**Hand-over after the visit: end-of-line palletizing**

The customer fits out packing halls for small food plants. Lifting full cartons by hand wears out their clients' staff. They want a column-type SCARA palletizing robot in its own fenced cell, with an infeed conveyor and places for two pallets. They would take 60 cells a year.

**The work**
- Taped cartons, 376 × 286 × 300 mm and up to 30 kg, stacked on a 380 × 290 mm grid.
- Pallets 950 × 1,150 × 140 mm, four layers high. A pallet truck fetches them from the rear.
- Six cartons a minute over two shifts, each landing within 3 mm.
- Cartons arrive loosely placed on a roller line 600 mm wide. Its height is 625 to 700 mm, depending on the plant.

**The site**
- Floor space 5.5 × 4.2 m, 3.5 m clear height, a concrete floor that may be drilled.
- The plants' lifting gear takes 1,000 kg.
- Supply: 400 V three-phase, 5.5 kW, and air at 6 bar.
- Another firm supplies the control cabinet. Our cell ends at plug connections.
- The halls are dry but full of cardboard dust.

**Safety**
- People walk past on all sides. Guarding follows ISO 10218-2 and ISO 13857.
- The fence must stand a person leaning on it, taken as 500 N at 1 m height.
- Neither the arm nor a carton may fall at an emergency stop or a power cut.
- The site provides light curtains at the openings.

**Upkeep**
- The plants' own fitters do the greasing and swap worn parts, with hand tools and a grease gun.

**Design reasoning**

## What the stack and the line ask of the arm

A carton carried over a finished fourth layer has its top at 140 + 5 × 300 = 1,640 mm. The suction face runs from 230 to 1,830 mm, a stroke of 1,600 mm.

With the pallets left and right and the conveyor in front, the waiting carton's middle lies 1,940 mm from the swivel axis. The farthest pallet place lies 1,855 mm away. Links of 1,110 and 890 mm reach 2,000 mm.

I estimate these moving masses:
- 43 kg of head and carton
- 37 kg of second link
- 51 kg of first link
- 55 kg of carriage

That is about 190 kg, or 1,860 N. At full reach it tilts the column with about 2.0 kN·m.

## Choices that shape the machine

| Question | Chosen | Alternative | Why it loses |
|---|---|---|---|
| Holding a carton | Vacuum on its top | Side jaws | Neighbours stand 4 mm apart, so jaws have no room |
| Lift | Pinion on a fixed rack, motor on the carriage | Ball screw 32 × 20 | 600 mm/s needs 1,800 rpm; over 2 m it whirls near 1,000 |
| | | Belt from the column's top | A broken belt drops 190 kg past the motor's brake |
| Swivel | Pinion round a geared slewing ring | Solid reducer on the axis | It blocks the way of twelve lines up the middle |
| Conveyor height | Sliding legs, drive hung on the upper frame | Drive on the fixed stand | The drive chain's centres would change with height |

## A column that stays straight

Two folded 6 mm walls and a 15 mm front wall make a box about 300 × 300 mm. With a second moment near 1.4 × 10⁸ mm⁴, 2.0 kN·m over 2 m tilts it by 0.00014 rad, or 0.3 mm at full reach.

The front wall carries two size 35 rails and the rack. Their seats are milled in one set-up after welding and stress relief. Four guide blocks stand 384 mm apart in height.

The first link is a 180 × 80 × 5 tube on a shorter 120 × 50 × 4 tube. The moment at its root is about 1.5 kN·m. The notched root section has 4.4 × 10⁶ mm⁴, with its top edge 73 mm from the neutral axis: 25 MPa. Stiffness governs, not strength.

## Four axes, need against supply

The tool is held to 6 m/s². Inertias are estimates and include the rotors.

| Axis | Need | Drive | Gives, rated / peak |
|---|---|---|---|
| Swivel | 355 kg·m² × 3 rad/s² = 1,065 N·m | 2 kW servo, 25:1, then 21 on 126 teeth | 860 / 1,500 N·m |
| Lift | 1,860 N + 445 kg × 3 m/s² = 3.2 kN | 2 kW servo, 16:1, pinion radius 33 mm | 2,850 / 7,000 N |
| Elbow | 57 kg·m² × 6.7 rad/s² = 380 N·m | 1 kW servo, 121:1 cycloidal | 300 / 900 N·m |
| Wrist | under 1 kg·m² × 21 rad/s² = 21 N·m | 400 W servo, 50:1 planetary | 57 / 130 N·m |

Only the ramps use more than the rated values. The elbow reducer's own angular-contact bearings carry the second link, so no separate bearing is needed.

Both pinions sit on gearbox plates that shift 1 mm either way, to set the mesh. Backlash of 0.1 mm on the 252 mm pitch radius becomes 0.8 mm at full reach.

## Ends of travel

The lift brake holds 12 × 16 / 0.033 = 5.8 kN, three times the load. A striker trips a switch 5 mm past the range, and a buffer waits at 30 mm. The buffer's 13 kN acts 51 mm out on a 60 × 25 mm stop: 106 MPa.

The swivel buffers give 30 kN. On an 80 × 25 mm stop with a 41 mm lever, that is 148 MPa.

## Gripping without guessing

The foam pad has 24 cells of about 1,793 mm². At 0.4 bar of vacuum they hold 1,720 N. A 30 kg carton moved sideways at 6 m/s², with friction 0.5, needs 294 + 360 = 654 N.

A check valve closes each uncovered cell. Two vacuum switches, far apart and in series, read the carton's side of those valves.

## Bringing loose cartons to one corner

Thirteen driven rollers carry the carton to an end stop at 0.24 m/s. A 25 mm air cylinder pushes it against the side guide. It gives 290 N where sliding takes about 120 N. Three sensors look through the guide from behind its face.

## Pieces and how they are made

At 60 cells a year, cut and welded steel needs fixtures but no moulds or dies.

| Family | Material | Process and what it asks |
|---|---|---|
| Floor plate, base, column | S235 | Laser-cut; base and column also folded or rolled, then welded, with seats cut after stress relief |
| Links | S235 tube and plate | Sawn, coped, welded; cups bored to a shoulder for their discs |
| Carriage and gearbox plates | S235 | Thicker laser blanks, faced on both sides |
| Pinions | 16MnCr5 | Turned, hobbed, case-hardened, bore ground |
| Head | Aluminium 6061-T6, covers 5052 | Laser-cut, milled or turned; covers bent |
| Fence, conveyor stand | S235 tube | Sawn, welded, coated |
| Carton-side conveyor parts | Stainless 304 | Laser-cut and bent |
| Covers, chain guard and case | DC01 sheet | Laser-cut, bent where needed |

Servos, gearboxes, slewing ring, guides, rack, rollers, cylinder, ejector, buffers, energy chain and bellows are bought.

## Twelve lines through a turning column

Clamps in the drum and in the column grip the bundle. Over the 835 mm between them it twists by at most 145°, or 174° a metre. Neither twist nor weight reaches a plug.

Eight lines go on through an energy chain of 135 mm bend radius. Two conduits then arch over elbow and wrist. Each cable is drawn in contacts first, so no plug passes a wall.

## Building and servicing

1. Anchor the floor plate, bolt on the base, and lower the column by three M16 eyes.
2. Fit the swivel gearbox, rails, rack, carriage and lift gearbox.
3. Fit the elbow reducer, second link, wrist and head.
4. Draw in the lines, then close bellows and covers.
5. Set up conveyor and fence, with four anchors in each fence foot.

The guide blocks, slewing ring and elbow reducer have grease nipples. The slewing ring's screws are reached through plugged holes and a hand hole. The bellows pull off hook-and-loop tape for greasing the rack.

## Check against the brief

| Target | Verdict |
|---|---|
| 30 kg | Met by calculation in grip and drives; load test to follow |
| Four layers, two pallets | Met: 1,830 mm against 1,640; reach 2,000 against 1,940. The rear has no fence, so a pallet truck can fetch both pallets |
| Six a minute | To be tested: 2.1 m of lift and 230° of swivel take 5.8 s at full speed, leaving 4.2 s for ramps and grip; motor heat over two shifts is still to be measured |
| Within 3 mm | To be tested; column and swivel mesh alone use 1.1 mm |
| Infeed 625 to 700 mm | Met: 625 to 715 |
| 5.5 × 4.2 m floor | Met: 5.06 × 3.76 m over fence feet, conveyor and floor plate |
| 3.5 m height | Met in use: about 2.85 m over the conduit with the lift at its top. Setting up is to be tested: to pass over the drum's rim, the 2.55 m column hangs with its top at about 2,840 mm, and 0.66 m is left for slings and hook |
| Lifts under 1,000 kg | Met by estimate: 700 kg, arm folded |
| 400 V, 5.5 kW, 6 bar | To be tested; motor ratings add up to 5.5 kW at the shafts, but the axes do not all peak together. The highest draw in a cycle, losses included, must be worked out before release and capped at 5.5 kW in the controller. Plug connections are met: three keyed sockets and two air couplings, besides the earth screw |
| Person leaning on the fence | To be tested: 500 N × 0.99 m gives about 70 MPa in a post, 500 N amid the widest rail 123 MPa, and 500 N on one stile about 180 MPa, but clips and feet are unproved. Four M10 anchors hold each foot: 500 N·m across the shorter 70 mm between them pulls two with 3.6 kN each, and they are bought for 4 kN in cracked concrete |
| ISO 10218-2, ISO 13857 | Met by calculation for reaching over the fence: 450 mm against 400, and through its 19 mm slots: 450 mm against 120. Missed for reaching under the panels: the 140 mm gap above the floor asks for at least 850 mm, so skirts must close it to 20 mm or less, where 120 mm is enough. Not shown yet is the light curtains' distance for the arm's stopping time, which must be worked out before release. That the controller keeps the arm to its zone is to be tested |
| No fall at a stop or power cut | Met at a stop: the drives ramp down, the vacuum stays on, and the lift brake holds 5.8 kN against 1.86 kN. At a power cut the lift brake holds the arm, but the carton is held only while air pressure lasts: missed for a long cut, and to be tested for the jolt, as the brakes alone can stop the tool harder than 6 m/s². An air tank behind a check valve must feed the ejector while a backup supply for drives, safety controller and light curtains lets the robot set its carton down; both are still to be sized |
| Dust | To be tested; bellows, seals and covers are provided. The vacuum path has no filter in the model yet; whether check valves and ejector need one must be settled |
| Upkeep by fitters | Met for greasing, though rails and rack need the bellows opened. Missed for some worn parts: a pinion is shrunk on, so it is swapped with its gearbox, and the slewing ring and elbow reducer need lifting gear. With the lift's motor or gearbox off, no brake holds the arm's 190 kg. So each cell comes with adjustable steel props for 5 kN, with heads 80 mm wide, which together cover 700 to 2,400 mm. Before the motor is loosened, one is screwed tight between the floor and the first link's upper tube, in the 100 mm between the lower tube's end and the elbow's stop bar. There the underside stands at 785 to 2,385 mm, and the prop leaves the motor room to come out forwards |

The arm's permitted zone ends 450 mm inside the fence. Reaching over a fence of 1,800 mm asks for 800 mm, and people walk past on all sides. So the panels reach up to 2,200 mm, where 400 mm is enough. That costs longer posts and more mesh, 44 kg a cell.

A stretched arm sweeps a carton's corner through 2,236 mm. The left fence stands 2,275 mm from the swivel axis, so neither arm nor carton strikes its panels. To keep to its zone on that side the arm must still fold, watched by the safety controller.

The model that follows does not yet have the props, the fence's skirts or the carton's backup. To size the backup, we must work out how long the robot takes to set a carton down, how much air the ejector draws meanwhile, and what backup supply the cabinet's maker can fit. Backup, props and skirts protect people, so no cell is released without them. May the fitters use the plants' lifting gear to swap the slewing ring and elbow reducer?

design.py (build123d, millimetres) builds the pieces and their assembly, and ends with product, the parts list, where each made piece names the folder of its shop programs. Its other words: bodies: what moves as one, the first standing still; joins: how the copies of a body hold; joints: a tree, each at 0 in the pose drawn; loops: pins that close a linkage; couples: gears, screws, belts and cables; cables: drawn only; order: each copy with the way it comes from, and how far; show: about six seconds of the product at work; stands: false if it is held, hung or bolted down; mounted: what a wall, door or bench holds; slings: cloth or cord fast to two bodies; carries: the load of its use; yearly: how many are made in a year; spec: the ratings, loads, sizes and flows of such a product; drives: what moves each axis; tools: tool points with their payload. Part 1 of 5:

FILE: design.py
"""Four-axis column palletizer (swivel, lift, elbow, wrist) in its cell: fence, infeed conveyor and two pallets."""
from collections import namedtuple
from functools import cache
from math import acos, asin, ceil, copysign, cos, degrees, hypot, pi, radians, sin, sqrt, tan

from build123d import *


# ---------------------------------------------------------------- patterns and standards


def ring(radius, count, start=0):
    return [(radius * cos(radians(a := start + 360 * k / count)), radius * sin(radians(a))) for k in range(count)]


def corners(dx, dy, x=0, y=0):
    return [(x + sx * dx / 2, y + sy * dy / 2) for sx, sy in ((1, 1), (-1, 1), (-1, -1), (1, -1))]


def row(count, pitch, middle=0):
    return [middle + (k - (count - 1) / 2) * pitch for k in range(count)]


PITCH = {3: 0.5, 4: 0.7, 5: 0.8, 6: 1, 8: 1.25, 10: 1.5, 12: 1.75, 16: 2}  # ISO 261 coarse
CORE = {3: 2.5, 4: 3.3, 5: 4.2, 6: 5, 8: 6.8, 10: 8.5, 12: 10.2, 16: 14}  # tap drills
CLEAR = {3: 3.4, 4: 4.5, 5: 5.5, 6: 6.6, 8: 9, 10: 11, 12: 13.5, 16: 17.5}  # ISO 273 medium
HEAD = {3: 5.5, 4: 7, 5: 8.5, 6: 10, 8: 13, 10: 16, 12: 18}  # ISO 4762
KEY = {3: 2.5, 4: 3, 5: 4, 6: 5, 8: 6, 10: 8, 12: 10}
SINK = {4: (8, 6.5), 8: (15, 8.5), 10: (18, 10), 12: (20, 12.5)}  # counterbores: diameter, depth
RUN_OUT = 2  # pitches of drilled hole under a blind thread
LEAD_IN = 0.5  # chamfer on pilots and seats
PLAY = 0.04  # off the diameter of a spigot or journal
SEAM = 0.1  # gap at a weld
FIT_UP = 1  # weld gap a side, where a piece goes into a window or over an uncut tube
DISC_GAP = 0.5  # a side: the links' cups are bored out, which cleans up a tube 1% off its size, and each disc drops in against that shoulder

# ---------------------------------------------------------------- axes
LINK_1, LINK_2 = 1110, 890
SWIVEL_POSE, ELBOW_POSE, WRIST_POSE = 3, 2, -5
SWIVEL_RANGE, WRIST_RANGE = 145, 180
ELBOW_RANGE = (-140, 130)  # shorter on the side of the energy chain, which the head would reach at 138
LIFT_DOWN, LIFT_UP = 1500, 100

# ---------------------------------------------------------------- base
FLOOR_W, FLOOR_L, FLOOR_T, FLOOR_R = 1020, 1200, 20, 20
FLOOR_BORE = 600
ANCHOR_D, ANCHORS, EAR_W = 18, corners(900, 1300), 100
FLANGE_D, FLANGE_BORE, FLANGE_T, FLANGE_PCD = 960, 710, 20, 840
BASE_BOLTS, BASE_SCREWS = ring(FLANGE_PCD / 2, 4), ring(FLANGE_PCD / 2, 4, 45)
DRUM_D, DRUM_T, DRUM_H = 740, 6, 251
DRUM_Z = FLOOR_T + FLANGE_T
DRUM_BORE = DRUM_D - 2 * DRUM_T
EARTH_ANGLE, EARTH_Z = 253, 230
DECK_Z, DECK_T, DECK_BORE = 200, 15, 380
DECK_GAP, DECK_NIB = 1.5, 30  # weld gap all round; three nibs centre the deck, and the rolled shell springs over them
SEAT_D, SEAT_BORE, SEAT_T, SEAT_SPIGOT = 486, 300, 20, 5
ACCESS_D = 20  # the ways for a key to the slewing bearing's screws
RIB_T, RIB_COUNT, RIB_TOE = 8, 6, 25
PANEL_W, PANEL_H, PANEL_T, PANEL_Y, PANEL_Z = 180, 130, 12, 354, 120
SOCKETS, SOCKET_CUT, SOCKET_HOLES, AIR_INLET = [(-25, -31), (-25, 31)], (66, 36), (83, 32), (62, 0)  # size 10B bulkhead housings
SOCKET_SCREWS = [p for s in SOCKETS for p in corners(*SOCKET_HOLES, *s)]
Window = namedtuple("Window", "across sill height")  # in the drum: the angle across, the sill above its foot, and the window's own height
PANEL_WINDOW = Window(2 * degrees(asin((PANEL_W + 2 * FIT_UP) / DRUM_BORE)), PANEL_Z - DRUM_Z - PANEL_H / 2, PANEL_H + FIT_UP)
GREASE_PORT, GREASE_ANGLES = Window(8, 178, 56), (267, 130)  # the first looks on the stop; the pinion is swung before the second to be greased
HAND_HOLE, HAND_HOLE_ANGLE, HAND_COVER_LAP, HAND_COVER_T = Window(28, 30, 100), 150, 20, 2  # to the inner ring's screws and nipples, the cable clamp and the sockets' backs
HAND_COVER_SPAN = HAND_HOLE.across + degrees(4 * HAND_COVER_LAP / DRUM_D)
DRUM_WINDOWS = [(90, PANEL_WINDOW), (HAND_HOLE_ANGLE, HAND_HOLE), *[(angle, GREASE_PORT) for angle in GREASE_ANGLES]]
STOP_R, STOP_W, STOP_H, STOP_T = 305, 80, 75, 25  # stop and lugs: 150 MPa under a buffer's 30 kN
LUG_ANGLE, LUG_BACK, LUG_HOLE = 28, 63, 36  # a buffer touches 2 degrees past the range, and stands square to the stop at half stroke
Buffer = namedtuple("Buffer", "d h m stud")
# At full reach, load and speed, and with their rotors, the swivel brings 540 J, the elbow 190, and the lift 80 and 65 more by its weight.
SWIVEL_BUFFER, LIFT_BUFFER, ELBOW_BUFFER = Buffer(75, 75, 12, 20), Buffer(50, 50, 10, 20), Buffer(40, 45, 8, 12)

# ---------------------------------------------------------------- swivel gearing
SWIVEL_MODULE, RING_TEETH, SWIVEL_TEETH, SWIVEL_RATIO = 4, 126, 21, 25
BACKLASH = 0.1  # 0.8 at full reach
SWIVEL_CENTRES = SWIVEL_MODULE * (RING_TEETH + SWIVEL_TEETH) / 2
RACE_D, RACE_BORE, RACE_H, RACE_STEP = 400, 300, 50, 12
RACE_Z = DECK_Z + DECK_T + SEAT_T
OUTER_R, OUTER_COUNT, INNER_R, INNER_COUNT, INNER_TAP = 225, 10, 172, 16, 12.5
OUTER_BOLTS, TABLE_ACCESS = (ring(OUTER_R, OUTER_COUNT, start) for start in (SWIVEL_POSE, 0))
INNER_BOLTS, SEAT_ACCESS = (ring(INNER_R, INNER_COUNT, start + 180 / INNER_COUNT) for start in (0, SWIVEL_POSE))
BALL_ROW_Z = 31
TABLE_D, TABLE_T, TABLE_Z, TABLE_SEAT, TABLE_BORE, TABLE_DRAINS = 770, 20, 295, 2, 110, corners(160, 160)
BOX_SIDE, BOX_L, BOX_PILOT, BOX_SHAFT, BOX_SHAFT_L, BOX_FLANGE = 130, 115, 110, 32, 85, 15  # planetary gearbox with the flange of the 130 servo frame
BOX_BOLTS, BOX_NOSE, BOX_JOURNAL, BOX_SHOULDER, BOX_BODY, BOX_ADAPTER = ring(72.5, 4, 45), 24, 45, 27, 115, 42
Plate = namedtuple("Plate", "length r screws")
SWIVEL_PLATE, LIFT_PLATE, DRIVE_PLATE_T = Plate(300, 15, corners(80, 264)), Plate(280, 8, corners(80, 204)), 15  # the swivel's screws stand 20 clear of the lugs
PLATE_SEAT, PLATE_SEAT_AT, PLATE_SEAT_DEPTH, PLATE_SEAT_R = (320, 170), (0, 312), 2, 6  # cut in the welded turntable, parallel to the bearing's seat
DRIVE_PLATE_HOLE, BOX_WAY = 12, BOX_PILOT + 4  # each drive plate shifts 1 either way on its M10 screws, to set the mesh
KEY_W, KEY_H, KEY_L, KEY_SEAT, KEYWAY = 10, 8, 50, 5, 19.3  # DIN 6885 A
PINION_BORE = BOX_SHAFT - 0.03  # shrunk on at 150 C: the fit alone carries 700 Nm, and the key backs it
Pinion = namedtuple("Pinion", "module teeth face hub_d hub_l")
SWIVEL_PINION = Pinion(SWIVEL_MODULE, SWIVEL_TEETH, 40, 56, 20)
LIFT_PINION = Pinion(3, 22, 26, 56, 32)
GRUB_Z = LIFT_PINION.face + 8
WASHER_D, WASHER_T = 45, 6

# ---------------------------------------------------------------- column
COLUMN_W, COLUMN_H, COLUMN_T, COLUMN_R, COLUMN_BACK = 300, 2440, 6, 8, 110
COLUMN_Z = TABLE_Z + TABLE_T
RAIL_Y, BED_T, BED_SEAT = -190, 15, 2
BED_BACK = RAIL_Y - BED_SEAT + BED_T
RIGHT_WALL = [(0, COLUMN_BACK - COLUMN_T / 2), ((COLUMN_W - COLUMN_T) / 2, COLUMN_BACK - COLUMN_T / 2), ((COLUMN_W - COLUMN_T) / 2, BED_BACK)]  # two halves, welded down the back
LEFT_WALL = [(-x, y) for x, y in RIGHT_WALL]
LOW_WINDOW, LOW_WINDOW_AT = (74, 190), (9, 525)
HATCH, HATCH_AT, HATCH_COVER, HATCH_T = (76, 100), (23, 1876), (124, 158), 2
HATCH_SCREWS = corners(100, 114)
OUTLET_D, OUTLET_AT = 70, (45, 1675)
BULKHEAD_T, BULKHEAD_BORE, BULKHEAD_Z = 6, 160, (870, 1500, 2175)  # between the screws of rails and rack
TIE_X, TIE_Z = 30, [z - COLUMN_Z + 30 for z in BULKHEAD_Z]  # vents through front and back, for the tie rods that hold the column while it is milled
GUSSET_W, GUSSET_H, GUSSET_T, GUSSET_TOE, GUSSET_Y = 75, 500, 12, 12, (-160, 80)
GUSSET_HOLE, GUSSET_HOLES = 26, [(40, 50), (32, 145)]
CAP_T, CAP_FRONT = 10, -310
# Three eye bolts DIN 580 M16, of 700 kg each, lift the column (330 kg) or the robot with its arm folded (700 kg); then plugs close their holes.
EYES, EYE_M, EYE_BOSS_D, EYE_BOSS_H = [(100, -140), (-100, -140), (0, 65)], 16, 40, 25
RAIL_X, RAIL_W, RAIL_H, RAIL_Z, RAIL_L, RAIL_SINK = 102, 34, 29, 415, 2220, 12  # size 35 profile rail
RAIL_HOLES = row(28, 80, RAIL_L / 2)
BLOCK_W, BLOCK_L, BLOCK_H, BLOCK_HOLES, BLOCK_TAP, BLOCK_PORT = 70, 112, 55, corners(50, 50), 12, 25
LIFT_Z, LIFT_RATIO = 2100, 16
LIFT_RADIUS = LIFT_PINION.module * LIFT_PINION.teeth / 2
RACK_SIDE, RACK_TEETH, RACK_PITCH = 30, 192, pi * LIFT_PINION.module
RACK_L, RACK_Z = RACK_TEETH * RACK_PITCH, LIFT_Z - 170.5 * RACK_PITCH
RACK_BACK, RACK_SCREW = LIFT_RADIUS - LIFT_PINION.module + RACK_SIDE, 49
RACK_HOLES = row(15, 125, RACK_L / 2)
SEAT_RUN_OUT, SEAT_CORNER = 8, 6
BED_SEATS = [((z - COLUMN_Z + length / 2, shoulder - (width + 1) / 2), length + 2 * SEAT_RUN_OUT, width + 1)  # middle, length, width; the datum shoulder is on the right
             for z, length, shoulder, width in (*[(RAIL_Z, RAIL_L, x + RAIL_W / 2, RAIL_W) for x in (RAIL_X, -RAIL_X)], (RACK_Z, RACK_L, RACK_BACK, RACK_SIDE))]
BED_HOLES = [(RAIL_Z - COLUMN_Z + h, s * RAIL_X) for s in (1, -1) for h in RAIL_HOLES] + [(RACK_Z - COLUMN_Z + h, RACK_SCREW) for h in RACK_HOLES]
SWITCH_X, SWITCH_L, SWITCH_GAP = 48, 70, 4
BED_TIES = [(z, -TIE_X) for z in TIE_Z]

# ---------------------------------------------------------------- the lines on the swivel axis
LINE_D = {"swivel power": 11, "swivel encoder": 7, "elbow power": 10, "wrist power": 8, "lift power": 11, "head": 7,
          "air": 10, "high switch": 5, "elbow encoder": 7, "lift encoder": 7, "wrist encoder": 7, "low switch": 5}
AXIS = dict(zip(LINE_D, ring(24, len(LINE_D), 15)))  # the place of each in the bundle
GRIP_Z = (150, 1015)  # a clamp in the drum and one in the column; between them the bundle twists by 174 degrees a metre at most
GRIP_L, GRIP_H, GRIP_W, GRIP_BORE, GRIP_GAP, GRIP_SINK = 121, 46, 30, 63.5, 1, 20  # halves of a clamp DIN 3015-1, group 7
GRIP_BACK, GRIP_SCREWS, STAR_D = GRIP_H + GRIP_GAP / 2, [(x, 0) for x in row(2, 94)], 65
GRIP_PLATE_T, GRIP_EDGE, GRIP_BAR_L, BRIDGE_L, BRIDGE_ARCH = 8, 20, 420, 200, (144, 20)
GRIP_BAR_H, BRIDGE_H = DECK_Z - GRIP_Z[0] + GRIP_EDGE, GRIP_Z[1] - BULKHEAD_Z[0] - BULKHEAD_T + GRIP_EDGE
GRIP_HATCH, GRIP_COVER, GRIP_HATCH_SCREWS = (140, 120), (188, 168), corners(164, 144)  # in the left wall
RETURN_D, RETURN_AT = 40, (112, 10)  # the way down from the column's clamp, to the swivel motor and the low switch
LEAD_CLIP_T, LEAD_CLIP_EYE = 2, (12, 4)  # holds the high switch's lead, opposite the right wall's hatch

# ---------------------------------------------------------------- carriage and bellows
CARRIAGE_W, CARRIAGE_H, CARRIAGE_T, CARRIAGE_Z = 290, 500, 20, 2238
CARRIAGE_BACK = RAIL_Y - BLOCK_H
CARRIAGE_FRONT, CARRIAGE_MID = CARRIAGE_BACK - CARRIAGE_T, CARRIAGE_BACK - CARRIAGE_T / 2
SWITCH_OUT = RAIL_Y - BED_SEAT - CARRIAGE_BACK - SWITCH_GAP
BLOCKS = corners(2 * RAIL_X, 384)
BLOCK_SCREWS = [(x + u, y + v) for x, y in BLOCKS for u, v in BLOCK_HOLES]
BLOCK_NIPPLES = [(x, y + copysign(BLOCK_PORT, y)) for x, y in BLOCKS]
SPARE_HOLES = [(16, 226), (16, 187), (-39, 212)]  # M6, for a lifting eye
CARRIAGE_BORE = (0, LIFT_Z - CARRIAGE_Z)
ROOT_W, ROOT_H, ROOT_T, ROOT_UP = 200, 168, 20, 60
ROOT_SCREWS = [(x, 102) for x in row(4, 44)] + [(x, 7) for x in row(2, 160)]
ROOT_DOWELS, DOWEL_D, DOWEL_PRESS = [(x, 20) for x in row(2, 70)], 10, 0.02  # pressed into the root
SIDE_W, SIDE_T, SIDE_SCREWS, EDGE_TAP = 70, 2, row(2, 140), 12
FRAME_T, FRAME_LEG, FRAME_BAR, FRAME_SCREWS = 3, 22, 62, [(x, CARRIAGE_MID) for x in row(2, 80)]
BAR_L, BAR_H = 280, 30
BELLOWS_FRONT, BELLOWS_BACK, PLEAT, FOLDS, CLOTH = -305, -195, 25, 48, 0.6  # each closes to 70 and opens to 2400
CARRIAGE_TOP, CARRIAGE_BOTTOM = CARRIAGE_Z + CARRIAGE_H / 2, CARRIAGE_Z - CARRIAGE_H / 2
FRAME_Z = (COLUMN_Z, CARRIAGE_BOTTOM - BAR_H - FRAME_T, CARRIAGE_TOP, COLUMN_Z + COLUMN_H - FRAME_T)
STRIKER, STRIKER_D, STRIKER_T, STRIKER_Y = (120, 30), 54, 10, BELLOWS_FRONT + FRAME_BAR
STRIKER_Z = (FRAME_Z[1] - STRIKER_T, FRAME_Z[2] + FRAME_T)
LIFT_ENDS = (STRIKER_Z[0] - LIFT_DOWN, STRIKER_Z[1] + STRIKER_T + LIFT_UP)  # the strikers' faces at the ends of the range
SWITCH_PAST, BUFFER_PAST = 7, 30  # a striker trips its switch 5 past the range, and the drive stops the full load in 20 more, short of the buffer
BED_SWITCHES = [(z + s * SWITCH_PAST - COLUMN_Z, -SWITCH_X) for z, s in zip(LIFT_ENDS, (-1, 1))]
LIFT_STOP, LIFT_STOP_T = (60, 80), 25  # 106 MPa under a buffer's 13 kN
LIFT_STOP_Z = (LIFT_ENDS[0] - BUFFER_PAST - LIFT_BUFFER.h - LIFT_STOP_T, LIFT_ENDS[1] + BUFFER_PAST + LIFT_BUFFER.h)

# ---------------------------------------------------------------- first link and elbow
Tube = namedtuple("Tube", "w h wall r")
ARM, ARM_Z, ARM_RIB, ARM_RIB_L, MITRE = Tube(180, 80, 5, 8), 2325, Tube(120, 50, 4, 6), 495, 60
ARM_START = CARRIAGE_FRONT - ROOT_T
ARM_L = LINK_1 + ARM_START  # from the root plate to the elbow axis
ARM_NOTCH, ARM_GLAND, ARM_HAND_HOLE, ARM_INLET, ARM_OUTLET = 120, 468, (597, 70), (100, 50), (285, 40)
CUP_D, CUP_WALL, CUP_H, CUP_Z = 250, 8, 117, 2273
CUP_WINDOW, CUP_WINDOW_R, CUP_WINDOW_Z = (90, 44), 8, 2334  # the motor's plugs pass it
ELBOW_Z, ELBOW_FLOOR_H, ELBOW_RIM, ELBOW_BOSS = 2310, 44, (30, 42), 194  # the motor's seat
CUP_BORE, CUP_SHOULDER = 238, ELBOW_Z - ELBOW_FLOOR_H + ELBOW_RIM[1] - CUP_Z  # from below
ELBOW_TIES, HUB_TIES = ring(107, 4, 45), ring(95, 4, 45)  # for the screws that hold each welded link while it is milled
RV_RATIO, RV_PILOT, RV_FLANGE, RV_STEP, RV_L, RV_OUT = 121, 160, 190, 24, 76, 134  # size 40 cycloidal reducer
RV_CASE_BOLTS, RV_OUT_BOLTS, RV_TAP, RV_DOWEL = ring(87.5, 16, 11.25), ring(50, 6), 18.5, (0, 50)
RV_Z = ELBOW_Z - ELBOW_FLOOR_H + RV_STEP
SEAL_BORE, SEAL_D, SEAL_H, SEAL_SHOULDER = 40, 55, 8, 46  # DIN 3760
SEAL_CONE_D, SEAL_CONE_L = 37, 4  # ISO 6194-1 lead-in on the input gear, which spreads the seal's lip as the motor is lowered
MOTOR_TAP, PILOT_DEPTH = 13, 6
GREASE_INLET, GREASE_POCKET, GREASE_POCKET_D, GREASE_POCKET_H, RV_DRAIN = (0, -75), (0, -69), 20, 3, (17.5, 0)  # the reducer is filled from above and drained through the hub
STOP_BLOCK, STOP_BAR_W, STOP_BAR_H, STOP_BUFFER_Z = (40, 70, 40), 60, 50, 21
STOP_BAR_Y, STOP_GAP = (CUP_D + STOP_BAR_W) / 2 + SEAM, STOP_BLOCK[0] / 2 + ELBOW_BUFFER.h - 8.5
STOP_SLANTS = [180 - abs(end) - 4 for end in ELBOW_RANGE]  # left, right: a buffer touches within 1 degree past the range, stands square at 4 and is spent before 8

# ---------------------------------------------------------------- second link and wrist
HUB_D, HUB_WALL, HUB_H, HUB_Z = 240, 8, 140, 2118
HUB_PLATE_T, HUB_RECESS = 22, 3
HUB_PLATE_Z = RV_Z - RV_L - HUB_PLATE_T
HUB_BORE, HUB_SHOULDER = 228, HUB_PLATE_Z - HUB_Z  # from above
HUB_SCREWS, HUB_TAP, HUB_COVER_T = ring((HUB_D - HUB_WALL) / 2, 4, 45), 9, 2
DUST_D, DUST_BORE = 238, 208
FOREARM, FOREARM_Z, FOREARM_RIB, FOREARM_RIB_L = Tube(120, 70, 4, 7), 2195, Tube(80, 40, 3, 5), 640
FOREARM_GLANDS, FOREARM_HOLE = (393, 631), (702, 44)
COLLAR_X, COLLAR_T, COLLAR_RIM = 735, 6, 7
WRIST_D, WRIST_WALL, WRIST_H, WRIST_Z = 160, 6, 105, 2140
WRIST_FLOOR_T, WRIST_PILOT, WRIST_BOLTS, WRIST_SEAT_D, WRIST_SEAT = 15, 100, ring(63, 8, 22.5), 140, 1
WRIST_BORE, WRIST_SHOULDER = 150.5, WRIST_FLOOR_T - WRIST_SEAT  # from below
WRIST_RATIO, WRIST_FLANGE, WRIST_FLANGE_T, WRIST_BOX_H, WRIST_DROP = 50, 138, 10, 95, 45
TOOL_PILOT, TOOL_BOLTS, TOOL_DOWEL, TOOL_SPIGOT = 50, ring(40, 6, 30), (40, 0), 4  # ISO 9409-1-80-6-M8
ADAPTER_D, ADAPTER_H = 125, 27

# ---------------------------------------------------------------- servo motors
Servo = namedtuple("Servo", "frame pilot pcd screw flange shaft shaft_l key stator length cap front rear socket side")
SERVO_2000 = Servo(130, 110, 145, 8, 14, 22, 55, 6, 135, 205, 35, (25, 52, 15), (20, 47, 14), 23, 22)  # bearings 6205, 6204; M23 sockets
SERVO_1000 = SERVO_2000._replace(stator=110, length=175)
SERVO_400 = Servo(60, 50, 70, 5, 7, 14, 30, 5, 76, 92, 23, (15, 35, 11), (10, 30, 9), 12, 9)  # bearings 6202, 6200; M12 sockets
POWER_BELOW, LONG_STEM, SHORT_STEM, PLUG_L, WRIST_PLUG_L = 45, 70, 32, 45, 42

# ---------------------------------------------------------------- conduits and energy chain
Gland = namedtuple("Gland", "conduit thread collar body height nut hole plate screws")
LARGE_GLAND = Gland(50, 63, 72, 60, 48, 72, 80, 100, 80)
SMALL_GLAND = Gland(36, 50, 58, 46, 42, 58, 62, 80, 62)
BALL_GLAND = SMALL_GLAND._replace(thread=75, collar=84, height=4, nut=88)
BALL_D, BALL_NECK, BALL_REACH = 66, 42, 28  # sunk in the head plate: tilted 35 degrees and bent at 3 diameters, the conduit passes 11 under the second link
GLAND_PLATE_T = 6
CHAIN_PITCH, CHAIN_W, CHAIN_H, CHAIN_PIN, CHAIN_FLEX = 47, 100, 35, 10, 34
CHAIN_FIXED, CHAIN_BEND, CHAIN_MOVING = 4, 9, 17  # links in each run
CHAIN_LINKS = CHAIN_FIXED + CHAIN_BEND + CHAIN_MOVING
CHAIN_X, CHAIN_Y, CHAIN_Z = 330, ARM_START - ARM_INLET[0], 1600
CHAIN_BACK = CHAIN_Y + CHAIN_PITCH / sin(pi / 2 / CHAIN_BEND)
CHAIN_TOP = CHAIN_Z + (CHAIN_MOVING - CHAIN_FIXED) * CHAIN_PITCH
CHAIN_FACE, CHAIN_END_L, CHAIN_SCREWS = 20, 40, [(x, 30) for x in row(2, 60)]
BOOM, BOOM_END, BOOM_SLOT = Tube(40, 40, 2, 3), 385, (150, 34)
BOOM_FLANGE, BOOM_FLANGE_T, BOOM_SCREWS = (90, 62), 5, corners(70, 40)
BOOM_START = ARM.w / 2 + BOOM_FLANGE_T
HANGER_W, HANGER_T = 110, 3
BRACKET_T, BRACKET_R, BRACKET_TOP, BRACKET_WEB, BRACKET_TOE, BRACKET_LIP = 4, 5, 1705, 50, 1480, 45
BRACKET_Y = CHAIN_BACK - CHAIN_FACE - BRACKET_T / 2
BRACKET_PATH = [(BRACKET_Y, BRACKET_TOE), (BRACKET_Y, BRACKET_TOP - BRACKET_T / 2), (BRACKET_Y + BRACKET_LIP, BRACKET_TOP - BRACKET_T / 2)]

# ---------------------------------------------------------------- vacuum head
HEAD_TOP = WRIST_Z - WRIST_DROP - ADAPTER_H
HEAD_W, HEAD_L, HEAD_T, TONGUE_W, TONGUE_L, TONGUE_GLAND = 156, 187, 15, 110, 198, 148
HEAD_SCREWS, HEAD_TAP = row(2, 140), 13
FOAM_Z, FOAM_T, CELL, CELL_R = 1730, 25, (48, 38), 6
CELLS = [(x, y) for side in row(2, 104) for y in row(2, 50, side) for x in row(6, 60)]  # a web of foam closes the seam of the carton's flaps
# The grip is read in two cells, on the carton's side of their check valves. A carton that seals both covers 15 cells at least, which hold 1070 N.
PROBES, PROBE_D, PROBE_WAY, PROBE_TAP, PROBE_SWITCH_H = [(71, 43), (-71, -43)], 3, 7, 7, 30
SLEEVE_D, SLEEVE_BORE, SLEEVE_L, SLEEVE_SEAT = 14, 5, 18, 3  # leads a cell's vacuum through the chamber; the lid squeezes it by 2
TRAY_L, TRAY_W, TRAY_T, TRAY_RIM, TRAY_DEPTH, TRAY_R = 390, 230, 20, 15, 12, 10
TRAY_SCREWS = [(x, y) for y in row(2, TRAY_W - TRAY_RIM) for x in row(4, 110)] + [(x, 0) for x in row(2, TRAY_L - TRAY_RIM)]
GASKET_T, LID_T = 1, 6
LID_Z = FOAM_Z + FOAM_T + TRAY_T + GASKET_T
MANIFOLD_Z = LID_Z + LID_T + GASKET_T
MANIFOLD_L, MANIFOLD_W, MANIFOLD_BAR, MANIFOLD_H, MANIFOLD_TOP_W = 240, 116, 36, 58, 106
GALLERY_D, GALLERY_Y, PORT_D, INLET_D = 20, 25, 16, 16
PORTS, MANIFOLD_SCREWS = [(x, GALLERY_Y) for x in row(2, 180)], corners(110, 88)
FOOT_SCREWS, FOOT_SCREW_Z = row(2, 70), 47
END_CAP_T, END_SCREWS, SMALL_TAP = 8, row(2, 92), 9
CHEEK_T, CHEEK_KNEE, CHEEK_WAIST, CHEEK_FOOT, EXHAUST_D, EXHAUST_AT = 10, 1950, 1870, 107, 30, (GALLERY_Y, 1905)
CHEEK_BOTTOM = MANIFOLD_Z + MANIFOLD_BAR + 1
CHEEK_HOLES = [(y, HEAD_TOP - HEAD_T / 2) for y in HEAD_SCREWS] + [(y, MANIFOLD_Z + FOOT_SCREW_Z) for y in FOOT_SCREWS]
CHEEK_RIB_W, CHEEK_RIB_H, CHEEK_RIB_T, CHEEK_RIB_TOE = 30, 75, 8, 4
COVER_T, COVER_R, COVER_VENT = 1.5, 2, (130, 12)
COVER_PATH = [(-(CHEEK_FOOT + COVER_T) / 2, CHEEK_BOTTOM), (-(CHEEK_FOOT + COVER_T) / 2, CHEEK_WAIST - 1), (-(HEAD_L + COVER_T) / 2, CHEEK_KNEE - 1), (-(HEAD_L + COVER_T) / 2, HEAD_TOP - HEAD_T - 1)]
COVER_SCREWS = [(-CHEEK_FOOT / 2, 1848), (-HEAD_L / 2, 2030)]
AIR_Z, AIR_REACH, AIR_SLOT, LEAD_HOLE, LEAD_Z = 1905, 104, (20, 26), 22, 1990
EJECTOR, EJECTOR_SCREWS = (100, 40, 120), [(x, GALLERY_Y) for x in row(2, 116)]
BOARD_L, BOARD_W, BOARD_T, BOARD_Y, SPACER_H = 84, 48, 1.6, -26, 6
BOARD_HOLES = corners(74, 38)
BOARD_PLUGS = {"J1": (-16, -14), "J2": (-22, 13), "J3": (13, 13), "J4": (26, 13), "J5": (-34, -7)}
VALVE_PLUGS, SWITCH_PLUGS = ("J2", "J3"), ("J4", "J5")  # vacuum and blow-off valve; the vacuum switches; J1 takes the head's cable
MANIFOLD_TOP = MANIFOLD_Z + MANIFOLD_H
EJECTOR_Z, EJECTOR_FOOT = MANIFOLD_TOP + GASKET_T, (128, 40)

# ---------------------------------------------------------------- fence
POST, POST_H, FOOT_T, FOOT_HOLES, FOOT_LOBE, FOOT_HOLE_D = Tube(50, 50, 2.5, 4), 2230, 10, corners(70, 110), 44, 12
FENCE_LEFT, FENCE_FRONT = -2275, -2650  # a stretched arm sweeps a carton's corner through 2236
NARROW, WIDE, GATE, SIDE = 700, 1220, 1070, 735  # from post to post
FRONT_BAYS, SIDE_BAYS = (NARROW, WIDE, GATE, WIDE, NARROW), (SIDE, WIDE, WIDE)
STILE, PANEL_BOTTOM, PANEL_TOP, GATE_BOTTOM = Tube(20, 30, 1.5, 2), 140, 2200, 1325
CLIP_T, CLIP_R, CLIP_H = 3, 3, 36
Rivet = namedtuple("Rivet", "m d length head thread")
POST_RIVET, TIE_RIVET = Rivet(6, 9, 11, 1, 7), Rivet(8, 11, 13, 1.5, 9)  # blind rivet nuts, as set
CLIP_PATH = [(s * (POST.w / 2 + POST_RIVET.head + CLIP_T / 2), y) for s, y in ((-1, 12), (-1, -POST.w / 2 - CLIP_T), (1, -POST.w / 2 - CLIP_T), (1, 12))]
FRONT_LEVELS, GATE_LEVELS = (320, 1980), (1400, 1690, 1980)
SIDE_LEVELS = tuple(PANEL_BOTTOM + PANEL_TOP - z for z in FRONT_LEVELS)  # the same stile, upside down
ALL_LEVELS = sorted({*FRONT_LEVELS, *GATE_LEVELS})
STILE_IN, KEY_HOLE = POST.w / 2 + POST_RIVET.head + CLIP_T, 12
WIRE, MESH_X, MESH_Z, MESH_EDGE = 3, 22, 100, 8  # slots of 19 at most, behind which ISO 13857 asks 120

# ---------------------------------------------------------------- conveyor, pallets and cartons
CONVEYOR_AT, CONVEYOR_L, CONVEYOR_W = (273, -2430), 1260, 600
ROLLER_CHAIN_PITCH, SPROCKET_TEETH, ROLLER_LINKS, DRIVE_LINKS = 12.7, 13, 28, 38  # 08B
ROLLER_PITCH, DRIVE_CENTRES = ((links - SPROCKET_TEETH) / 2 * ROLLER_CHAIN_PITCH for links in (ROLLER_LINKS, DRIVE_LINKS))
ROLLER_D, ROLLER_NECK, AXLE_D, ROLLER_Z, ROLLERS = 50, 30, 14, 600, row(13, ROLLER_PITCH)
SPROCKET_ROWS, SPROCKET_R, ROLLER_CHAIN_H, ROLLER_END = (260, 281), 22, 10, 238
CHANNEL_T, CHANNEL_R, CHANNEL_Z, CHANNEL_H, CHANNEL_W = 3, 3, 530, 100, 50
CHANNEL_TOP = CHANNEL_Z + CHANNEL_H
CHANNEL_PATH = [(CHANNEL_W, CHANNEL_Z + CHANNEL_T / 2), (CHANNEL_T / 2, CHANNEL_Z + CHANNEL_T / 2), (CHANNEL_T / 2, CHANNEL_TOP - CHANNEL_T / 2), (CHANNEL_W, CHANNEL_TOP - CHANNEL_T / 2)]
LEG, LEG_OUT, LEG_Z, LEG_L, LEG_PLATE_T, LEG_BOLT_Z, LEG_BOLT_L = Tube(60, 60, 4, 6), 28, 116, 314, 8, (300, 345), 16
SLIDE, SLIDE_Z, STAND_Y, STAND_L = Tube(50, 50, 3, 5), 200, -40, 920  # the bed, with its whole drive, can be set up to 90 higher
LEG_X, SLIDE_L, SLIDE_PLAY = CONVEYOR_W / 2 + LEG_OUT, CHANNEL_Z - LEG_PLATE_T - SLIDE_Z, (LEG.w - SLIDE.w) / 2 - LEG.wall
SLIDES, LEGS = (corners(2 * LEG_X, STAND_L + 2 * play, 0, STAND_Y) for play in (0, SLIDE_PLAY))  # two bolts press each slide against its leg's inner wall
BRACE, BRACE_Z, BRACE_VENT, STRINGER_Z = Tube(40, 60, 2, 3), (160, 330), 12, 470
BRACE_L, STRINGER_L, STRINGER_X = 2 * LEG_X - LEG.w, STAND_L - SLIDE.w, LEG_X + (SLIDE.w - BRACE.w) / 2
TIE_BOLTS = row(2, 110)  # in the lower brace at the infeed, to tie the stand to the line's next conveyor
TOP_SCREWS, TOP_SCREW_X = row(3, 400), 34
TRIM_T, TRIM_R, GUIDE_X, GUIDE_TOP, GUIDE_LIP = 2, 2, 2, 750, 20
GUIDE_PATH = [(CHANNEL_W, CHANNEL_TOP + 1), (GUIDE_X, CHANNEL_TOP + 1), (GUIDE_X, GUIDE_TOP), (GUIDE_LIP, GUIDE_TOP)]
GUARD_X, GUARD_TOP, GUARD_SKIRT, GUARD_SLOT = -58, 658, 570, ROLLER_NECK + 4
GUARD_PATH = [(CHANNEL_W, CHANNEL_TOP + 1), (GUIDE_X, CHANNEL_TOP + 1), (GUIDE_X, GUARD_TOP), (GUARD_X, GUARD_TOP), (GUARD_X, GUARD_SKIRT)]
SENSOR_Y, SENSOR_Z, SENSOR_D, SENSOR_WINDOW = (-375, 215, 560), 690, 18, 32  # at the infeed, at the pusher, and at the end stop
SENSOR_X, SENSOR_BRACKET_W, SENSOR_L = 24, 36, 60  # the noses stand 17 behind the guide's face
SENSOR_PATH = [(6, GUIDE_TOP + TRIM_T), (SENSOR_X, GUIDE_TOP + TRIM_T), (SENSOR_X, SENSOR_Z - 20)]
END_T, END_R, END_CORNER = 6, 9, 8  # the stop that every carton strikes: its plate, its bends, and the round corners where it rises from its wings
END_Z, END_H, END_W, END_WING_H, END_WING_L, END_BOLTS = 537, 203, 570, 86, 43, [(CONVEYOR_L / 2 - 15, z) for z in (552, 608)]
END_Y = CONVEYOR_L / 2 + 1 + END_R + END_T / 2  # its bends begin past the channels' ends
END_PATH = [(s * (CONVEYOR_W / 2 + CHANNEL_T + END_T / 2), END_Y - back) for s, back in ((-1, END_WING_L), (-1, 0), (1, 0), (1, END_WING_L))]  # its wings lie outside the channels
GEARMOTOR_X, GEARMOTOR_AXIS, GEARMOTOR_FOOT, TERMINAL_BOX = 192, 50, 12, (72, 113)
MOTOR_PLATE_T, TAKE_UP, DRIVE_SCREWS = 8, 10, corners(70, 130, GEARMOTOR_X)  # the gearmotor slides down its slots to tension the drive chain
MOTOR_PLATE_GAP, BEAM_Y, BEAM_L = 4, 360, 2 * STRINGER_X - BRACE.w  # the shelf hangs on the upper frame, and passes behind the far cross brace
MOTOR_PLATE_Y = LEGS[0][1] + BRACE.w / 2 + MOTOR_PLATE_GAP + MOTOR_PLATE_T
WEB_X, WEB_L = (GEARMOTOR_X, -120), MOTOR_PLATE_Y - MOTOR_PLATE_T - BEAM_Y - BRACE.w / 2
DRIVE_Y = MOTOR_PLATE_Y + GEARMOTOR_AXIS
DRIVE_Z = ROLLER_Z - sqrt(DRIVE_CENTRES ** 2 - (ROLLERS[-1] - DRIVE_Y) ** 2)
MOTOR_PLATE = [(-180, 300), (242, 300), (242, 545), (135, 545), (100, 510), (-180, 510)]
DUMP, DUMP_AT, DUMP_HOLES, DUMP_INLET, DUMP_COIL = (70, 80, 38), (-120, 445), [(x, 0) for x in row(2, 54)], (0, 22), (26, 30, 28)  # the pusher's exhaust valve
HOUSING_AT, HOUSING_HOLES, HOUSING_L, HOUSING_ENTRY, LEAD_REACH, CABLE_GLAND_L = (-120, 331), corners(82, 40), 72, 20, 10, 22  # size 10B surface housing
CASE_X, CASE_W, CASE_FLOOR, CASE_DIP, CASE_SLOPE, CASE_SCREWS, CASE_SCREW_Z = 246, 52, 558, (480, 401), 50, row(3, 320), 546  # with the guard it shuts the chains in on all sides
CASE_END = (CONVEYOR_L - TRIM_T) / 2
CASE_PATH = [(-CASE_END, GUARD_TOP - TRIM_T), (-CASE_END, CASE_FLOOR), (CASE_DIP[0] - (CASE_FLOOR - CASE_DIP[1]) / tan(radians(CASE_SLOPE)), CASE_FLOOR), CASE_DIP, (CASE_END, CASE_DIP[1]), (CASE_END, GUARD_TOP - TRIM_T)]
PUSHER_X, PUSHER_Y, PUSHER_Z, PUSHER_H, PUSHER_T, PUSHER_STROKE = 180, 340, 705, 80, 4, 200
PUSHER_PATH = [(PUSHER_X + PUSHER_T / 2 + x, PUSHER_Y + y) for x, y in ((135 * tan(radians(25)), -245), (0, -110), (0, 190))]  # its flared end leads the carton in
CYLINDER, CYLINDER_BORE, YOKE_T, YOKE_GAP, VALVE = (240, 93, 42), 25, 10, 6, (100, 30, 30)  # guided cylinder of bore 25, with its valve on top
CYLINDER_X, CYLINDER_SCREWS, YOKE_SCREWS, GUIDE_RODS = PUSHER_X + PUSHER_T + YOKE_T + YOKE_GAP, corners(40, 36, 208), corners(40, 24), row(2, 64)
PUSHER_BRACKET_T, PUSHER_BRACKET_R, PUSHER_BRACKET_W = 8, 12, 100
PUSHER_BRACKET_X, PUSHER_BRACKET_Z = STRINGER_X + (BRACE.w + PUSHER_BRACKET_T) / 2, PUSHER_Z - (CYLINDER[2] + PUSHER_BRACKET_T) / 2
PUSHER_BRACKET_PATH = [(PUSHER_BRACKET_X, STRINGER_Z - BRACE.h / 2), (PUSHER_BRACKET_X, PUSHER_BRACKET_Z), (CYLINDER_X + CYLINDER[0], PUSHER_BRACKET_Z)]
PALLET, PALLETS = (950, 1150, 140), [(1372, -490), (-1185, -530)]
CARTON, CARTON_GAP = (380, 290, 300), 4

# ---------------------------------------------------------------- ways of facing, and features that pieces share
ON = (Align.CENTER, Align.CENTER, Align.MIN)
UNDER = (Align.CENTER, Align.CENTER, Align.MAX)
UP, DOWN, FRONT, BACK, RIGHT, LEFT = Rot(0, 0, 0), Rot(180, 0, 0), Rot(90, 0, 0), Rot(-90, 0, 0), Rot(0, 90, 0), Rot(0, -90, 0)
SIDEWAYS, OUTWARD, HALF_TURN = Plane.YZ.location, Rot(0, 0, -90), Rot(0, 0, 180)


def at(points, z=0, facing=UP):
    return [Pos(x, y, z) * facing for x, y in points]


def holes(places, d, depth=None):
    with Locations(*places):
        Hole(d / 2, depth)


def tapped(places, m, depth):
    holes(places, m, depth)
    holes(places, CORE[m], depth + RUN_OUT * PITCH[m])


def counterbored(places, m):
    holes(places, CLEAR[m])
    holes(places, *SINK[m])


def disc(d, z0, z1, mode=Mode.ADD, places=((0, 0),)):
    with Locations(*at(places, z0)):
        Cylinder(d / 2, z1 - z0, align=ON, mode=mode)


def block(w, l, z0, z1, mode=Mode.ADD, places=((0, 0),), r=0):
    with BuildSketch(Plane.XY.offset(z0)) as outline:
        with Locations(*places):
            RectangleRounded(w, l, r) if r else Rectangle(w, l)
    extrude(outline.sketch, z1 - z0, mode=mode)


def prism(points, amount, plane=Plane.XY, mode=Mode.ADD):
    with BuildSketch(plane) as outline:
        Polygon(*points, align=None)
    extrude(outline.sketch, amount, dir=plane.z_dir, mode=mode)


def turned(profile, mode=Mode.ADD):
    """Revolves (diameter, z) points about Z."""
    with BuildSketch(Plane.XZ) as half:
        Polygon(*[(d / 2, z) for d, z in profile], align=None)
    revolve(half.sketch, Axis.Z, mode=mode)


def lead_in(place, d):
    with Locations(place):
        Cone(d / 2 - 0.5, d / 2 + LEAD_IN, LEAD_IN + 0.5, align=UNDER, mode=Mode.SUBTRACT)


def tube(section, x0, x1):
    """A box section along X."""
    with BuildSketch(Plane.YZ.offset(x0)) as outline:
        RectangleRounded(section.w, section.h, section.r)
        RectangleRounded(section.w - 2 * section.wall, section.h - 2 * section.wall, section.r - section.wall, mode=Mode.SUBTRACT)
    extrude(outline.sketch, x1 - x0)


def folded(path, t, r, plane, length):
    """Sheet of thickness t, bent with inside radius r along the centre line path."""
    points = [Vector(p) for p in path]
    ways = [(b - a).normalized() for a, b in zip(points, points[1:])]
    pairs = list(zip([ways[0], *ways], [*ways, ways[-1]]))
    mitres = [Vector(-(u + v).Y, (u + v).X) * (t / 2 / (1 + u.dot(v))) for u, v in pairs]
    with BuildSketch(plane) as section:
        Polygon(*[p - m for p, m in zip(points, mitres)], *[p + m for p, m in zip(points, mitres)][::-1], align=None)
        for p, m, (u, v) in list(zip(points, mitres, pairs))[1:-1]:
            inward = m if u.cross(v).Z > 0 else -m
            fillet(section.vertices().sort_by_distance(p + inward)[0], r)
            fillet(section.vertices().sort_by_distance(p - inward)[0], r + t)
    extrude(section.sketch, length, dir=plane.z_dir)


def gear_outline(module, teeth, phase=0):
    """20 degree involute teeth, the first at the angle phase."""
    pitch, involute = module * teeth / 2, lambda a: tan(a) - a
    base, tip, root = pitch * cos(radians(20)), pitch + module, pitch - 1.25 * module
    half = lambda r: degrees((pi * module - BACKLASH) / 4 / pitch + involute(radians(20)) - involute(acos(min(base / r, 1))))
    spot = lambda r, a: Vector(r * cos(radians(a)), r * sin(radians(a)))
    blend = 0.55 * module  # the root fillet that the hob leaves
    start, edges = max(base, root + blend), []
    flank, foot = (start, (start + tip) / 2, tip), half(start) + degrees(0.75 * blend / root)
    bend = [(root + blend, half(start)), (root + 0.3 * blend, 0.73 * half(start) + 0.27 * foot), (root, foot)]
    for k in range(teeth):
        a, step = phase + 360 * k / teeth, 360 / teeth
        for s in (-1, 1):
            edges.append(Edge.make_three_point_arc(*[spot(r, a + s * half(r)) for r in flank]))
            edges.append(Edge.make_three_point_arc(*[spot(r, a + s * angle) for r, angle in bend]))
            if root + blend < start:
                edges.append(Edge.make_line(spot(root + blend, a + s * half(start)), spot(start, a + s * half(start))))
        edges.append(Edge.make_three_point_arc(spot(tip, a - half(tip)), spot(tip, a), spot(tip, a + half(tip))))
        edges.append(Edge.make_three_point_arc(spot(root, a + foot), spot(root, a + step / 2), spot(root, a + step - foot)))
    return Face(Wire(edges))


def hexagon(flats, z0, z1, mode=Mode.ADD):
    prism(ring(flats / sqrt(3), 6), z1 - z0, Plane.XY.offset(z0), mode)


# ---------------------------------------------------------------- standard parts
@cache
def make_cap_screw(m, length):
    with BuildPart() as p:
        turned([(0, -length), (0.8 * m, -length), (m, 0.1 * m - length), (m, 0), (HEAD[m], 0), (HEAD[m], 0.9 * m), (0.9 * HEAD[m], m), (0, m)])
        hexagon(KEY[m], 0.45 * m, m, Mode.SUBTRACT)
    return p.part


@cache
def make_button_screw(m, length):
    head = {4: 7.6, 5: 9.5, 6: 10.5, 8: 14}[m]
    with BuildPart() as p:
        turned([(0, -length), (0.8 * m, -length), (m, 0.1 * m - length), (m, 0), (head, 0), (head, 0.08 * m), (0.8 * head, 0.35 * m), (0.45 * head, 0.55 * m), (0, 0.55 * m)])
        hexagon(KEY[m] - 1, 0.15 * m, m, Mode.SUBTRACT)
    return p.part


@cache
def make_countersunk_screw(m, length):
    with BuildPart() as p:
        turned([(0, -length), (0.8 * m, -length), (m, 0.1 * m - length), (m, -0.62 * m), (2.24 * m, 0), (0, 0)])
        hexagon(KEY[m] - 1, -0.4 * m, 0, Mode.SUBTRACT)
    return p.part


@cache
def make_hex_bolt(m, length):
    flats, height = {8: (13, 5.3), 16: (24, 10)}[m]
    with BuildPart() as p:
        turned([(0, -length), (m - 1.2, -length), (m, 0.6 - length), (m, 0), (0, 0)])
        hexagon(flats, 0, height)
    return p.part


@cache
def make_anchor():
    """With its washer and nut; the end that is set in the floor is left off."""
    with BuildPart() as p:
        turned([(0, -FLOOR_T), (16, -FLOOR_T), (16, 0), (30, 0), (30, 3), (16, 3), (16, 32), (13, 35), (0, 35)])
        hexagon(24, 3, 16)
    return p.part


@cache
def make_fence_anchor():
    """Drawn like the larger anchor, from the floor up."""
    with BuildPart() as p:
        turned([(0, -FOOT_T), (10, -FOOT_T), (10, 0), (20, 0), (20, 2), (10, 2), (10, 18), (8, 20), (0, 20)])
        hexagon(17, 2, 10)
    return p.part


@cache
def make_grease_nipple():
    with BuildPart() as p:  # DIN 71412 A, M6
        turned([(0, -5.5), (6, -5.5), (6, 3), (4, 4), (4, 6), (6.5, 7.5), (6.5, 8.5), (4, 10), (0, 10)])
        hexagon(7, 0, 3)
    return p.part


def make_drain_plug():
    with BuildPart() as p:  # DIN 906, M8 x 1
        disc(8, -8, 0)
        hexagon(4, -4, 0, Mode.SUBTRACT)
    return p.part


@cache
def make_access_plug():
    with BuildPart() as p:
        turned([(0, 1), (ACCESS_D + 2, 1), (ACCESS_D + 4, 0), (ACCESS_D + 0.6, 0), (ACCESS_D + 0.6, -8), (ACCESS_D - 2, -10), (ACCESS_D - 5, -10), (ACCESS_D - 5, -2), (0, -2)])
    return p.part


@cache
def make_nut(m):
    flats, height = {6: (10, 5.2), 8: (13, 6.8), 16: (24, 14.8)}[m]
    with BuildPart() as p:
        hexagon(flats, 0, height)
        holes(at([(0, 0)]), m)
    return p.part


@cache
def make_ring(bore, d, height):
    """Washers, spacers, bearings and lip seals."""
    with BuildPart() as p:
        turned([(bore, 0), (d, 0), (d, height), (bore, height)])
    return p.part


@cache
def make_dowel(d, length):
    with BuildPart() as p:
        turned([(0, 0), (0.8 * d, 0), (d, 0.1 * d), (d, length - 0.1 * d), (0.8 * d, length), (0, length)])
    return p.part


def make_set_screw():
    with BuildPart() as p:
        turned([(0, -8), (4.8, -8), (6, -7.4), (6, 0), (0, 0)])
        hexagon(3, -3, 0, Mode.SUBTRACT)
    return p.part


@cache
def make_key():
    with BuildPart() as p:
        with BuildSketch(Plane.YZ.offset(BOX_SHAFT / 2 - KEY_SEAT)):
            with Locations((0, 5 - BOX_SHAFT_L + KEY_L / 2)):
                SlotOverall(KEY_L, KEY_W, rotation=90)
        extrude(amount=KEY_H)
    return p.part


@cache
def make_buffer(b):
    with BuildPart() as p:
        turned([(0, 0), (b.d, 0), (b.d, b.h - 4), (b.d - 8, b.h), (0, b.h)])
        disc(b.m, -b.stud, 0)
    return p.part


# ---------------------------------------------------------------- base
def make_floor_plate():
    with BuildPart() as p:
        block(FLOOR_W, FLOOR_L, 0, FLOOR_T, r=FLOOR_R / 2)
        block(EAR_W, 2 * ANCHORS[0][1] + EAR_W, 0, FLOOR_T, places=[(x, 0) for x, _ in ANCHORS[:2]], r=FLOOR_R)
        holes(at([(0, 0)]), FLOOR_BORE)
        holes(at(ANCHORS), ANCHOR_D)
        holes(at(BASE_BOLTS), 16)
        holes(at(BASE_SCREWS), 12)
    return p.part

def make_base_flange():
    with BuildPart() as p:
        disc(FLANGE_D, 0, FLANGE_T)
        holes(at([(0, 0)]), FLANGE_BORE)
        holes(at(BASE_BOLTS), CLEAR[16])
        counterbored(at(BASE_SCREWS, FLANGE_T), 12)
    return p.part


EARTH_AT = Rot(0, 0, EARTH_ANGLE) * Pos(DRUM_D / 2, 0, EARTH_Z) * RIGHT
HAND_COVER_TURN = Rot(0, 0, HAND_HOLE_ANGLE - HAND_COVER_SPAN / 2)
HAND_COVER_HOLES = [Rot(0, 0, a) * Pos(DRUM_D / 2 + HAND_COVER_T, 0, z) * RIGHT for a in row(2, (HAND_HOLE.across + HAND_COVER_SPAN) / 2, HAND_COVER_SPAN / 2)
                    for z in row(2, HAND_HOLE.height + HAND_COVER_LAP, HAND_HOLE.sill + HAND_HOLE.height / 2)]
HAND_COVER_TAPS = [HAND_COVER_TURN * h * Pos(0, 0, -HAND_COVER_T) for h in HAND_COVER_HOLES]


def make_drum():
    with BuildPart() as p:
        turned([(DRUM_BORE, 0), (DRUM_D, 0), (DRUM_D, DRUM_H), (DRUM_BORE, DRUM_H)])
        for middle, (across, sill, height) in DRUM_WINDOWS:
            prism([(0, 0), *ring(DRUM_D, 1, middle - across / 2), *ring(DRUM_D, 1, middle + across / 2)], height, Plane.XY.offset(sill), Mode.SUBTRACT)
        holes([EARTH_AT], 6, 2 * DRUM_T)
        holes(HAND_COVER_TAPS, 5, 2 * DRUM_T)
    return p.part


def drum_patch(window, d0, d1, lap, middle=0):
    """A curved plate between two diameters, which overlaps a window by lap."""
    span = window.across + degrees(4 * lap / DRUM_D)
    with BuildSketch(Plane.XZ.rotated((0, 0, middle - span / 2))) as section:
        Polygon(*corners((d1 - d0) / 2, window.height + 2 * lap, (d0 + d1) / 4, window.sill + window.height / 2), align=None)
    revolve(section.sketch, Axis.Z, span)


@cache
def make_grease_port_plug():
    with BuildPart() as p:
        for d0, d1, lip in ((DRUM_BORE - 3, DRUM_BORE, 2), (DRUM_BORE, DRUM_D, 0), (DRUM_D, DRUM_D + 3, 2)):
            drum_patch(GREASE_PORT, d0, d1, lip)
    return p.part


def make_hand_cover():
    with BuildPart() as p:
        drum_patch(HAND_HOLE, DRUM_D, DRUM_D + 2 * HAND_COVER_T, HAND_COVER_LAP, HAND_COVER_SPAN / 2)
        holes(HAND_COVER_HOLES, CLEAR[5], 2 * HAND_COVER_T)
    return p.part


def make_deck():
    with BuildPart() as p:
        with BuildSketch() as outline:
            with PolarLocations(DRUM_BORE / 2, 3, 80):
                Rectangle(DECK_NIB, DECK_NIB)
            Circle(DRUM_BORE / 2 - SEAM, mode=Mode.INTERSECT)
            Circle(DRUM_BORE / 2 - DECK_GAP)
        extrude(outline.sketch, DECK_T)
        holes(at([(0, 0)]), DECK_BORE)
        holes(at(OUTER_BOLTS), CLEAR[12])
    return p.part


def make_bearing_seat():
    top, spigot = SEAT_T + SEAT_SPIGOT, RACE_D - 0.1
    with BuildPart() as p:
        turned([(SEAT_BORE, 0), (SEAT_D, 0), (SEAT_D, SEAT_T), (spigot, SEAT_T), (spigot, top - LEAD_IN), (spigot - 2 * LEAD_IN, top), (SEAT_BORE, top)])
        holes(at(OUTER_BOLTS), 12)
        holes(at(SEAT_ACCESS), ACCESS_D)
    return p.part


@cache
def make_base_rib():
    inner, outer, height = DECK_BORE / 2 + 5, DRUM_BORE / 2 - SEAM, DECK_Z - DRUM_Z
    with BuildPart() as p:
        prism([(outer - RIB_TOE, 0), (outer, 0), (outer, height), (inner, height), (inner, height - RIB_TOE)], RIB_T)
    return p.part


def make_socket_panel():
    with BuildPart() as p:
        block(PANEL_W, PANEL_H, 0, PANEL_T)
        block(*SOCKET_CUT, 0, PANEL_T, Mode.SUBTRACT, SOCKETS, r=4)
        holes(at(SOCKET_SCREWS), 4)
        holes(at([AIR_INLET]), 16)
    return p.part


@cache
def make_socket():
    with BuildPart() as p:
        block(93, 43, 0, 4, r=4)
        block(73, 43, 4, 28, r=4)
        block(63, 33, -PANEL_T - 10, 0, r=3)
        block(65, 35, 12, 28, Mode.SUBTRACT, r=2)
        holes(at(corners(*SOCKET_HOLES)), CLEAR[4])
    return p.part


def make_air_coupling():
    with BuildPart() as p:
        disc(16, -PANEL_T - 10, 0)
        hexagon(22, 0, 8)
        disc(20, 8, 40)
        holes(at([(0, 0)]), 10)
    return p.part


def make_valve_coupling():
    with BuildPart() as p:
        disc(13, -9, 0)  # G1/4
        hexagon(17, 0, 7)
        disc(16, 7, 32)
        holes(at([(0, 0)]), 7)
    return p.part


def make_swivel_stop():
    with BuildPart() as p:
        block(STOP_W, STOP_H, 0, STOP_T, places=[(0, STOP_H / 2)])
    return p.part


def make_slewing_gear():
    """The fixed outer ring of the slewing bearing."""
    with BuildPart() as p:
        extrude(gear_outline(SWIVEL_MODULE, RING_TEETH, 90 + SWIVEL_POSE + 180 / RING_TEETH), RACE_H, dir=(0, 0, 1))
        turned([(0, 0), (RACE_D, 0), (RACE_D, BALL_ROW_Z - 12), (RACE_D + 24, BALL_ROW_Z), (RACE_D, BALL_ROW_Z + 12), (RACE_D, RACE_H), (0, RACE_H)], Mode.SUBTRACT)
        counterbored(at(OUTER_BOLTS, RACE_H), 12)
    return p.part


RACE_NIPPLES = [way * Pos(RACE_BORE / 2, 0, BALL_ROW_Z - RACE_STEP) * LEFT for way in (UP, HALF_TURN)]


def make_slewing_race():
    """The inner ring; its row of balls is drawn as one ridge."""
    d, z = RACE_D - PLAY, BALL_ROW_Z - RACE_STEP
    with BuildPart() as p:
        turned([(RACE_BORE, 0), (d, 0), (d, z - 12), (d + 24, z), (d, z + 12), (d, RACE_H), (RACE_BORE, RACE_H)])
        counterbored(at(INNER_BOLTS, 0, DOWN), 10)
        holes(RACE_NIPPLES, 6, 8)
        holes(RACE_NIPPLES, 4, RACE_D - RACE_BORE)  # grease ways to the balls
        holes([h * Pos(0, 0, 1) for h in RACE_NIPPLES], 12, 1)
    return p.part


# ---------------------------------------------------------------- column
TABLE_DRIVE_SCREWS = [(y, x + SWIVEL_CENTRES) for x, y in SWIVEL_PLATE.screws]


def make_turntable():
    with BuildPart() as p:
        disc(TABLE_D, 0, TABLE_T)
        turned([(RACE_BORE - 0.1, 0), (RACE_D + 2, 0), (RACE_D + 2, TABLE_SEAT), (RACE_BORE - 0.1, TABLE_SEAT)], Mode.SUBTRACT)
        block(*PLATE_SEAT, TABLE_T - PLATE_SEAT_DEPTH, TABLE_T, Mode.SUBTRACT, [PLATE_SEAT_AT], r=PLATE_SEAT_R)
        holes(at([(0, 0)]), TABLE_BORE)
        holes(at(TABLE_DRAINS), CLEAR[8])
        holes(at(TABLE_ACCESS), ACCESS_D)
        holes(at([(0, SWIVEL_CENTRES)]), BOX_WAY)
        holes(at(TABLE_DRIVE_SCREWS), 10)
        tapped(at(INNER_BOLTS, TABLE_SEAT, DOWN), 10, INNER_TAP)  # with flat floors, so that the top face stays closed
        holes(at(FRAME_SCREWS), 5)
    return p.part


@cache
def make_swivel_lug():
    with BuildPart() as p:
        block(STOP_W, STOP_H, 0, STOP_T, places=[(0, STOP_H / 2)])
        holes(at([(0, LUG_HOLE)]), SWIVEL_BUFFER.m)
    return p.part


GRIP_HATCH_FACE = HALF_TURN * Pos(COLUMN_W / 2, 0, GRIP_Z[1]) * SIDEWAYS
LEAD_CLIP_AT = Pos(COLUMN_T - COLUMN_W / 2, *HATCH_AT) * SIDEWAYS
LEFT_WALL_TAPS = [Pos(0, 0, -COLUMN_Z) * h for h in (*[GRIP_HATCH_FACE * h for h in at(GRIP_HATCH_SCREWS)], LEAD_CLIP_AT * Pos(0, 0, -COLUMN_T) * DOWN)]


def make_left_wall():
    with BuildPart() as p:
        folded(LEFT_WALL, COLUMN_T, COLUMN_R, Plane.XY, COLUMN_H)
        with BuildSketch(Plane(Pos(0, 0, -COLUMN_Z) * GRIP_HATCH_FACE)):
            RectangleRounded(*GRIP_HATCH, 15)
        extrude(amount=-COLUMN_T, mode=Mode.SUBTRACT)
        holes(LEFT_WALL_TAPS, 5, COLUMN_T)
    return p.part
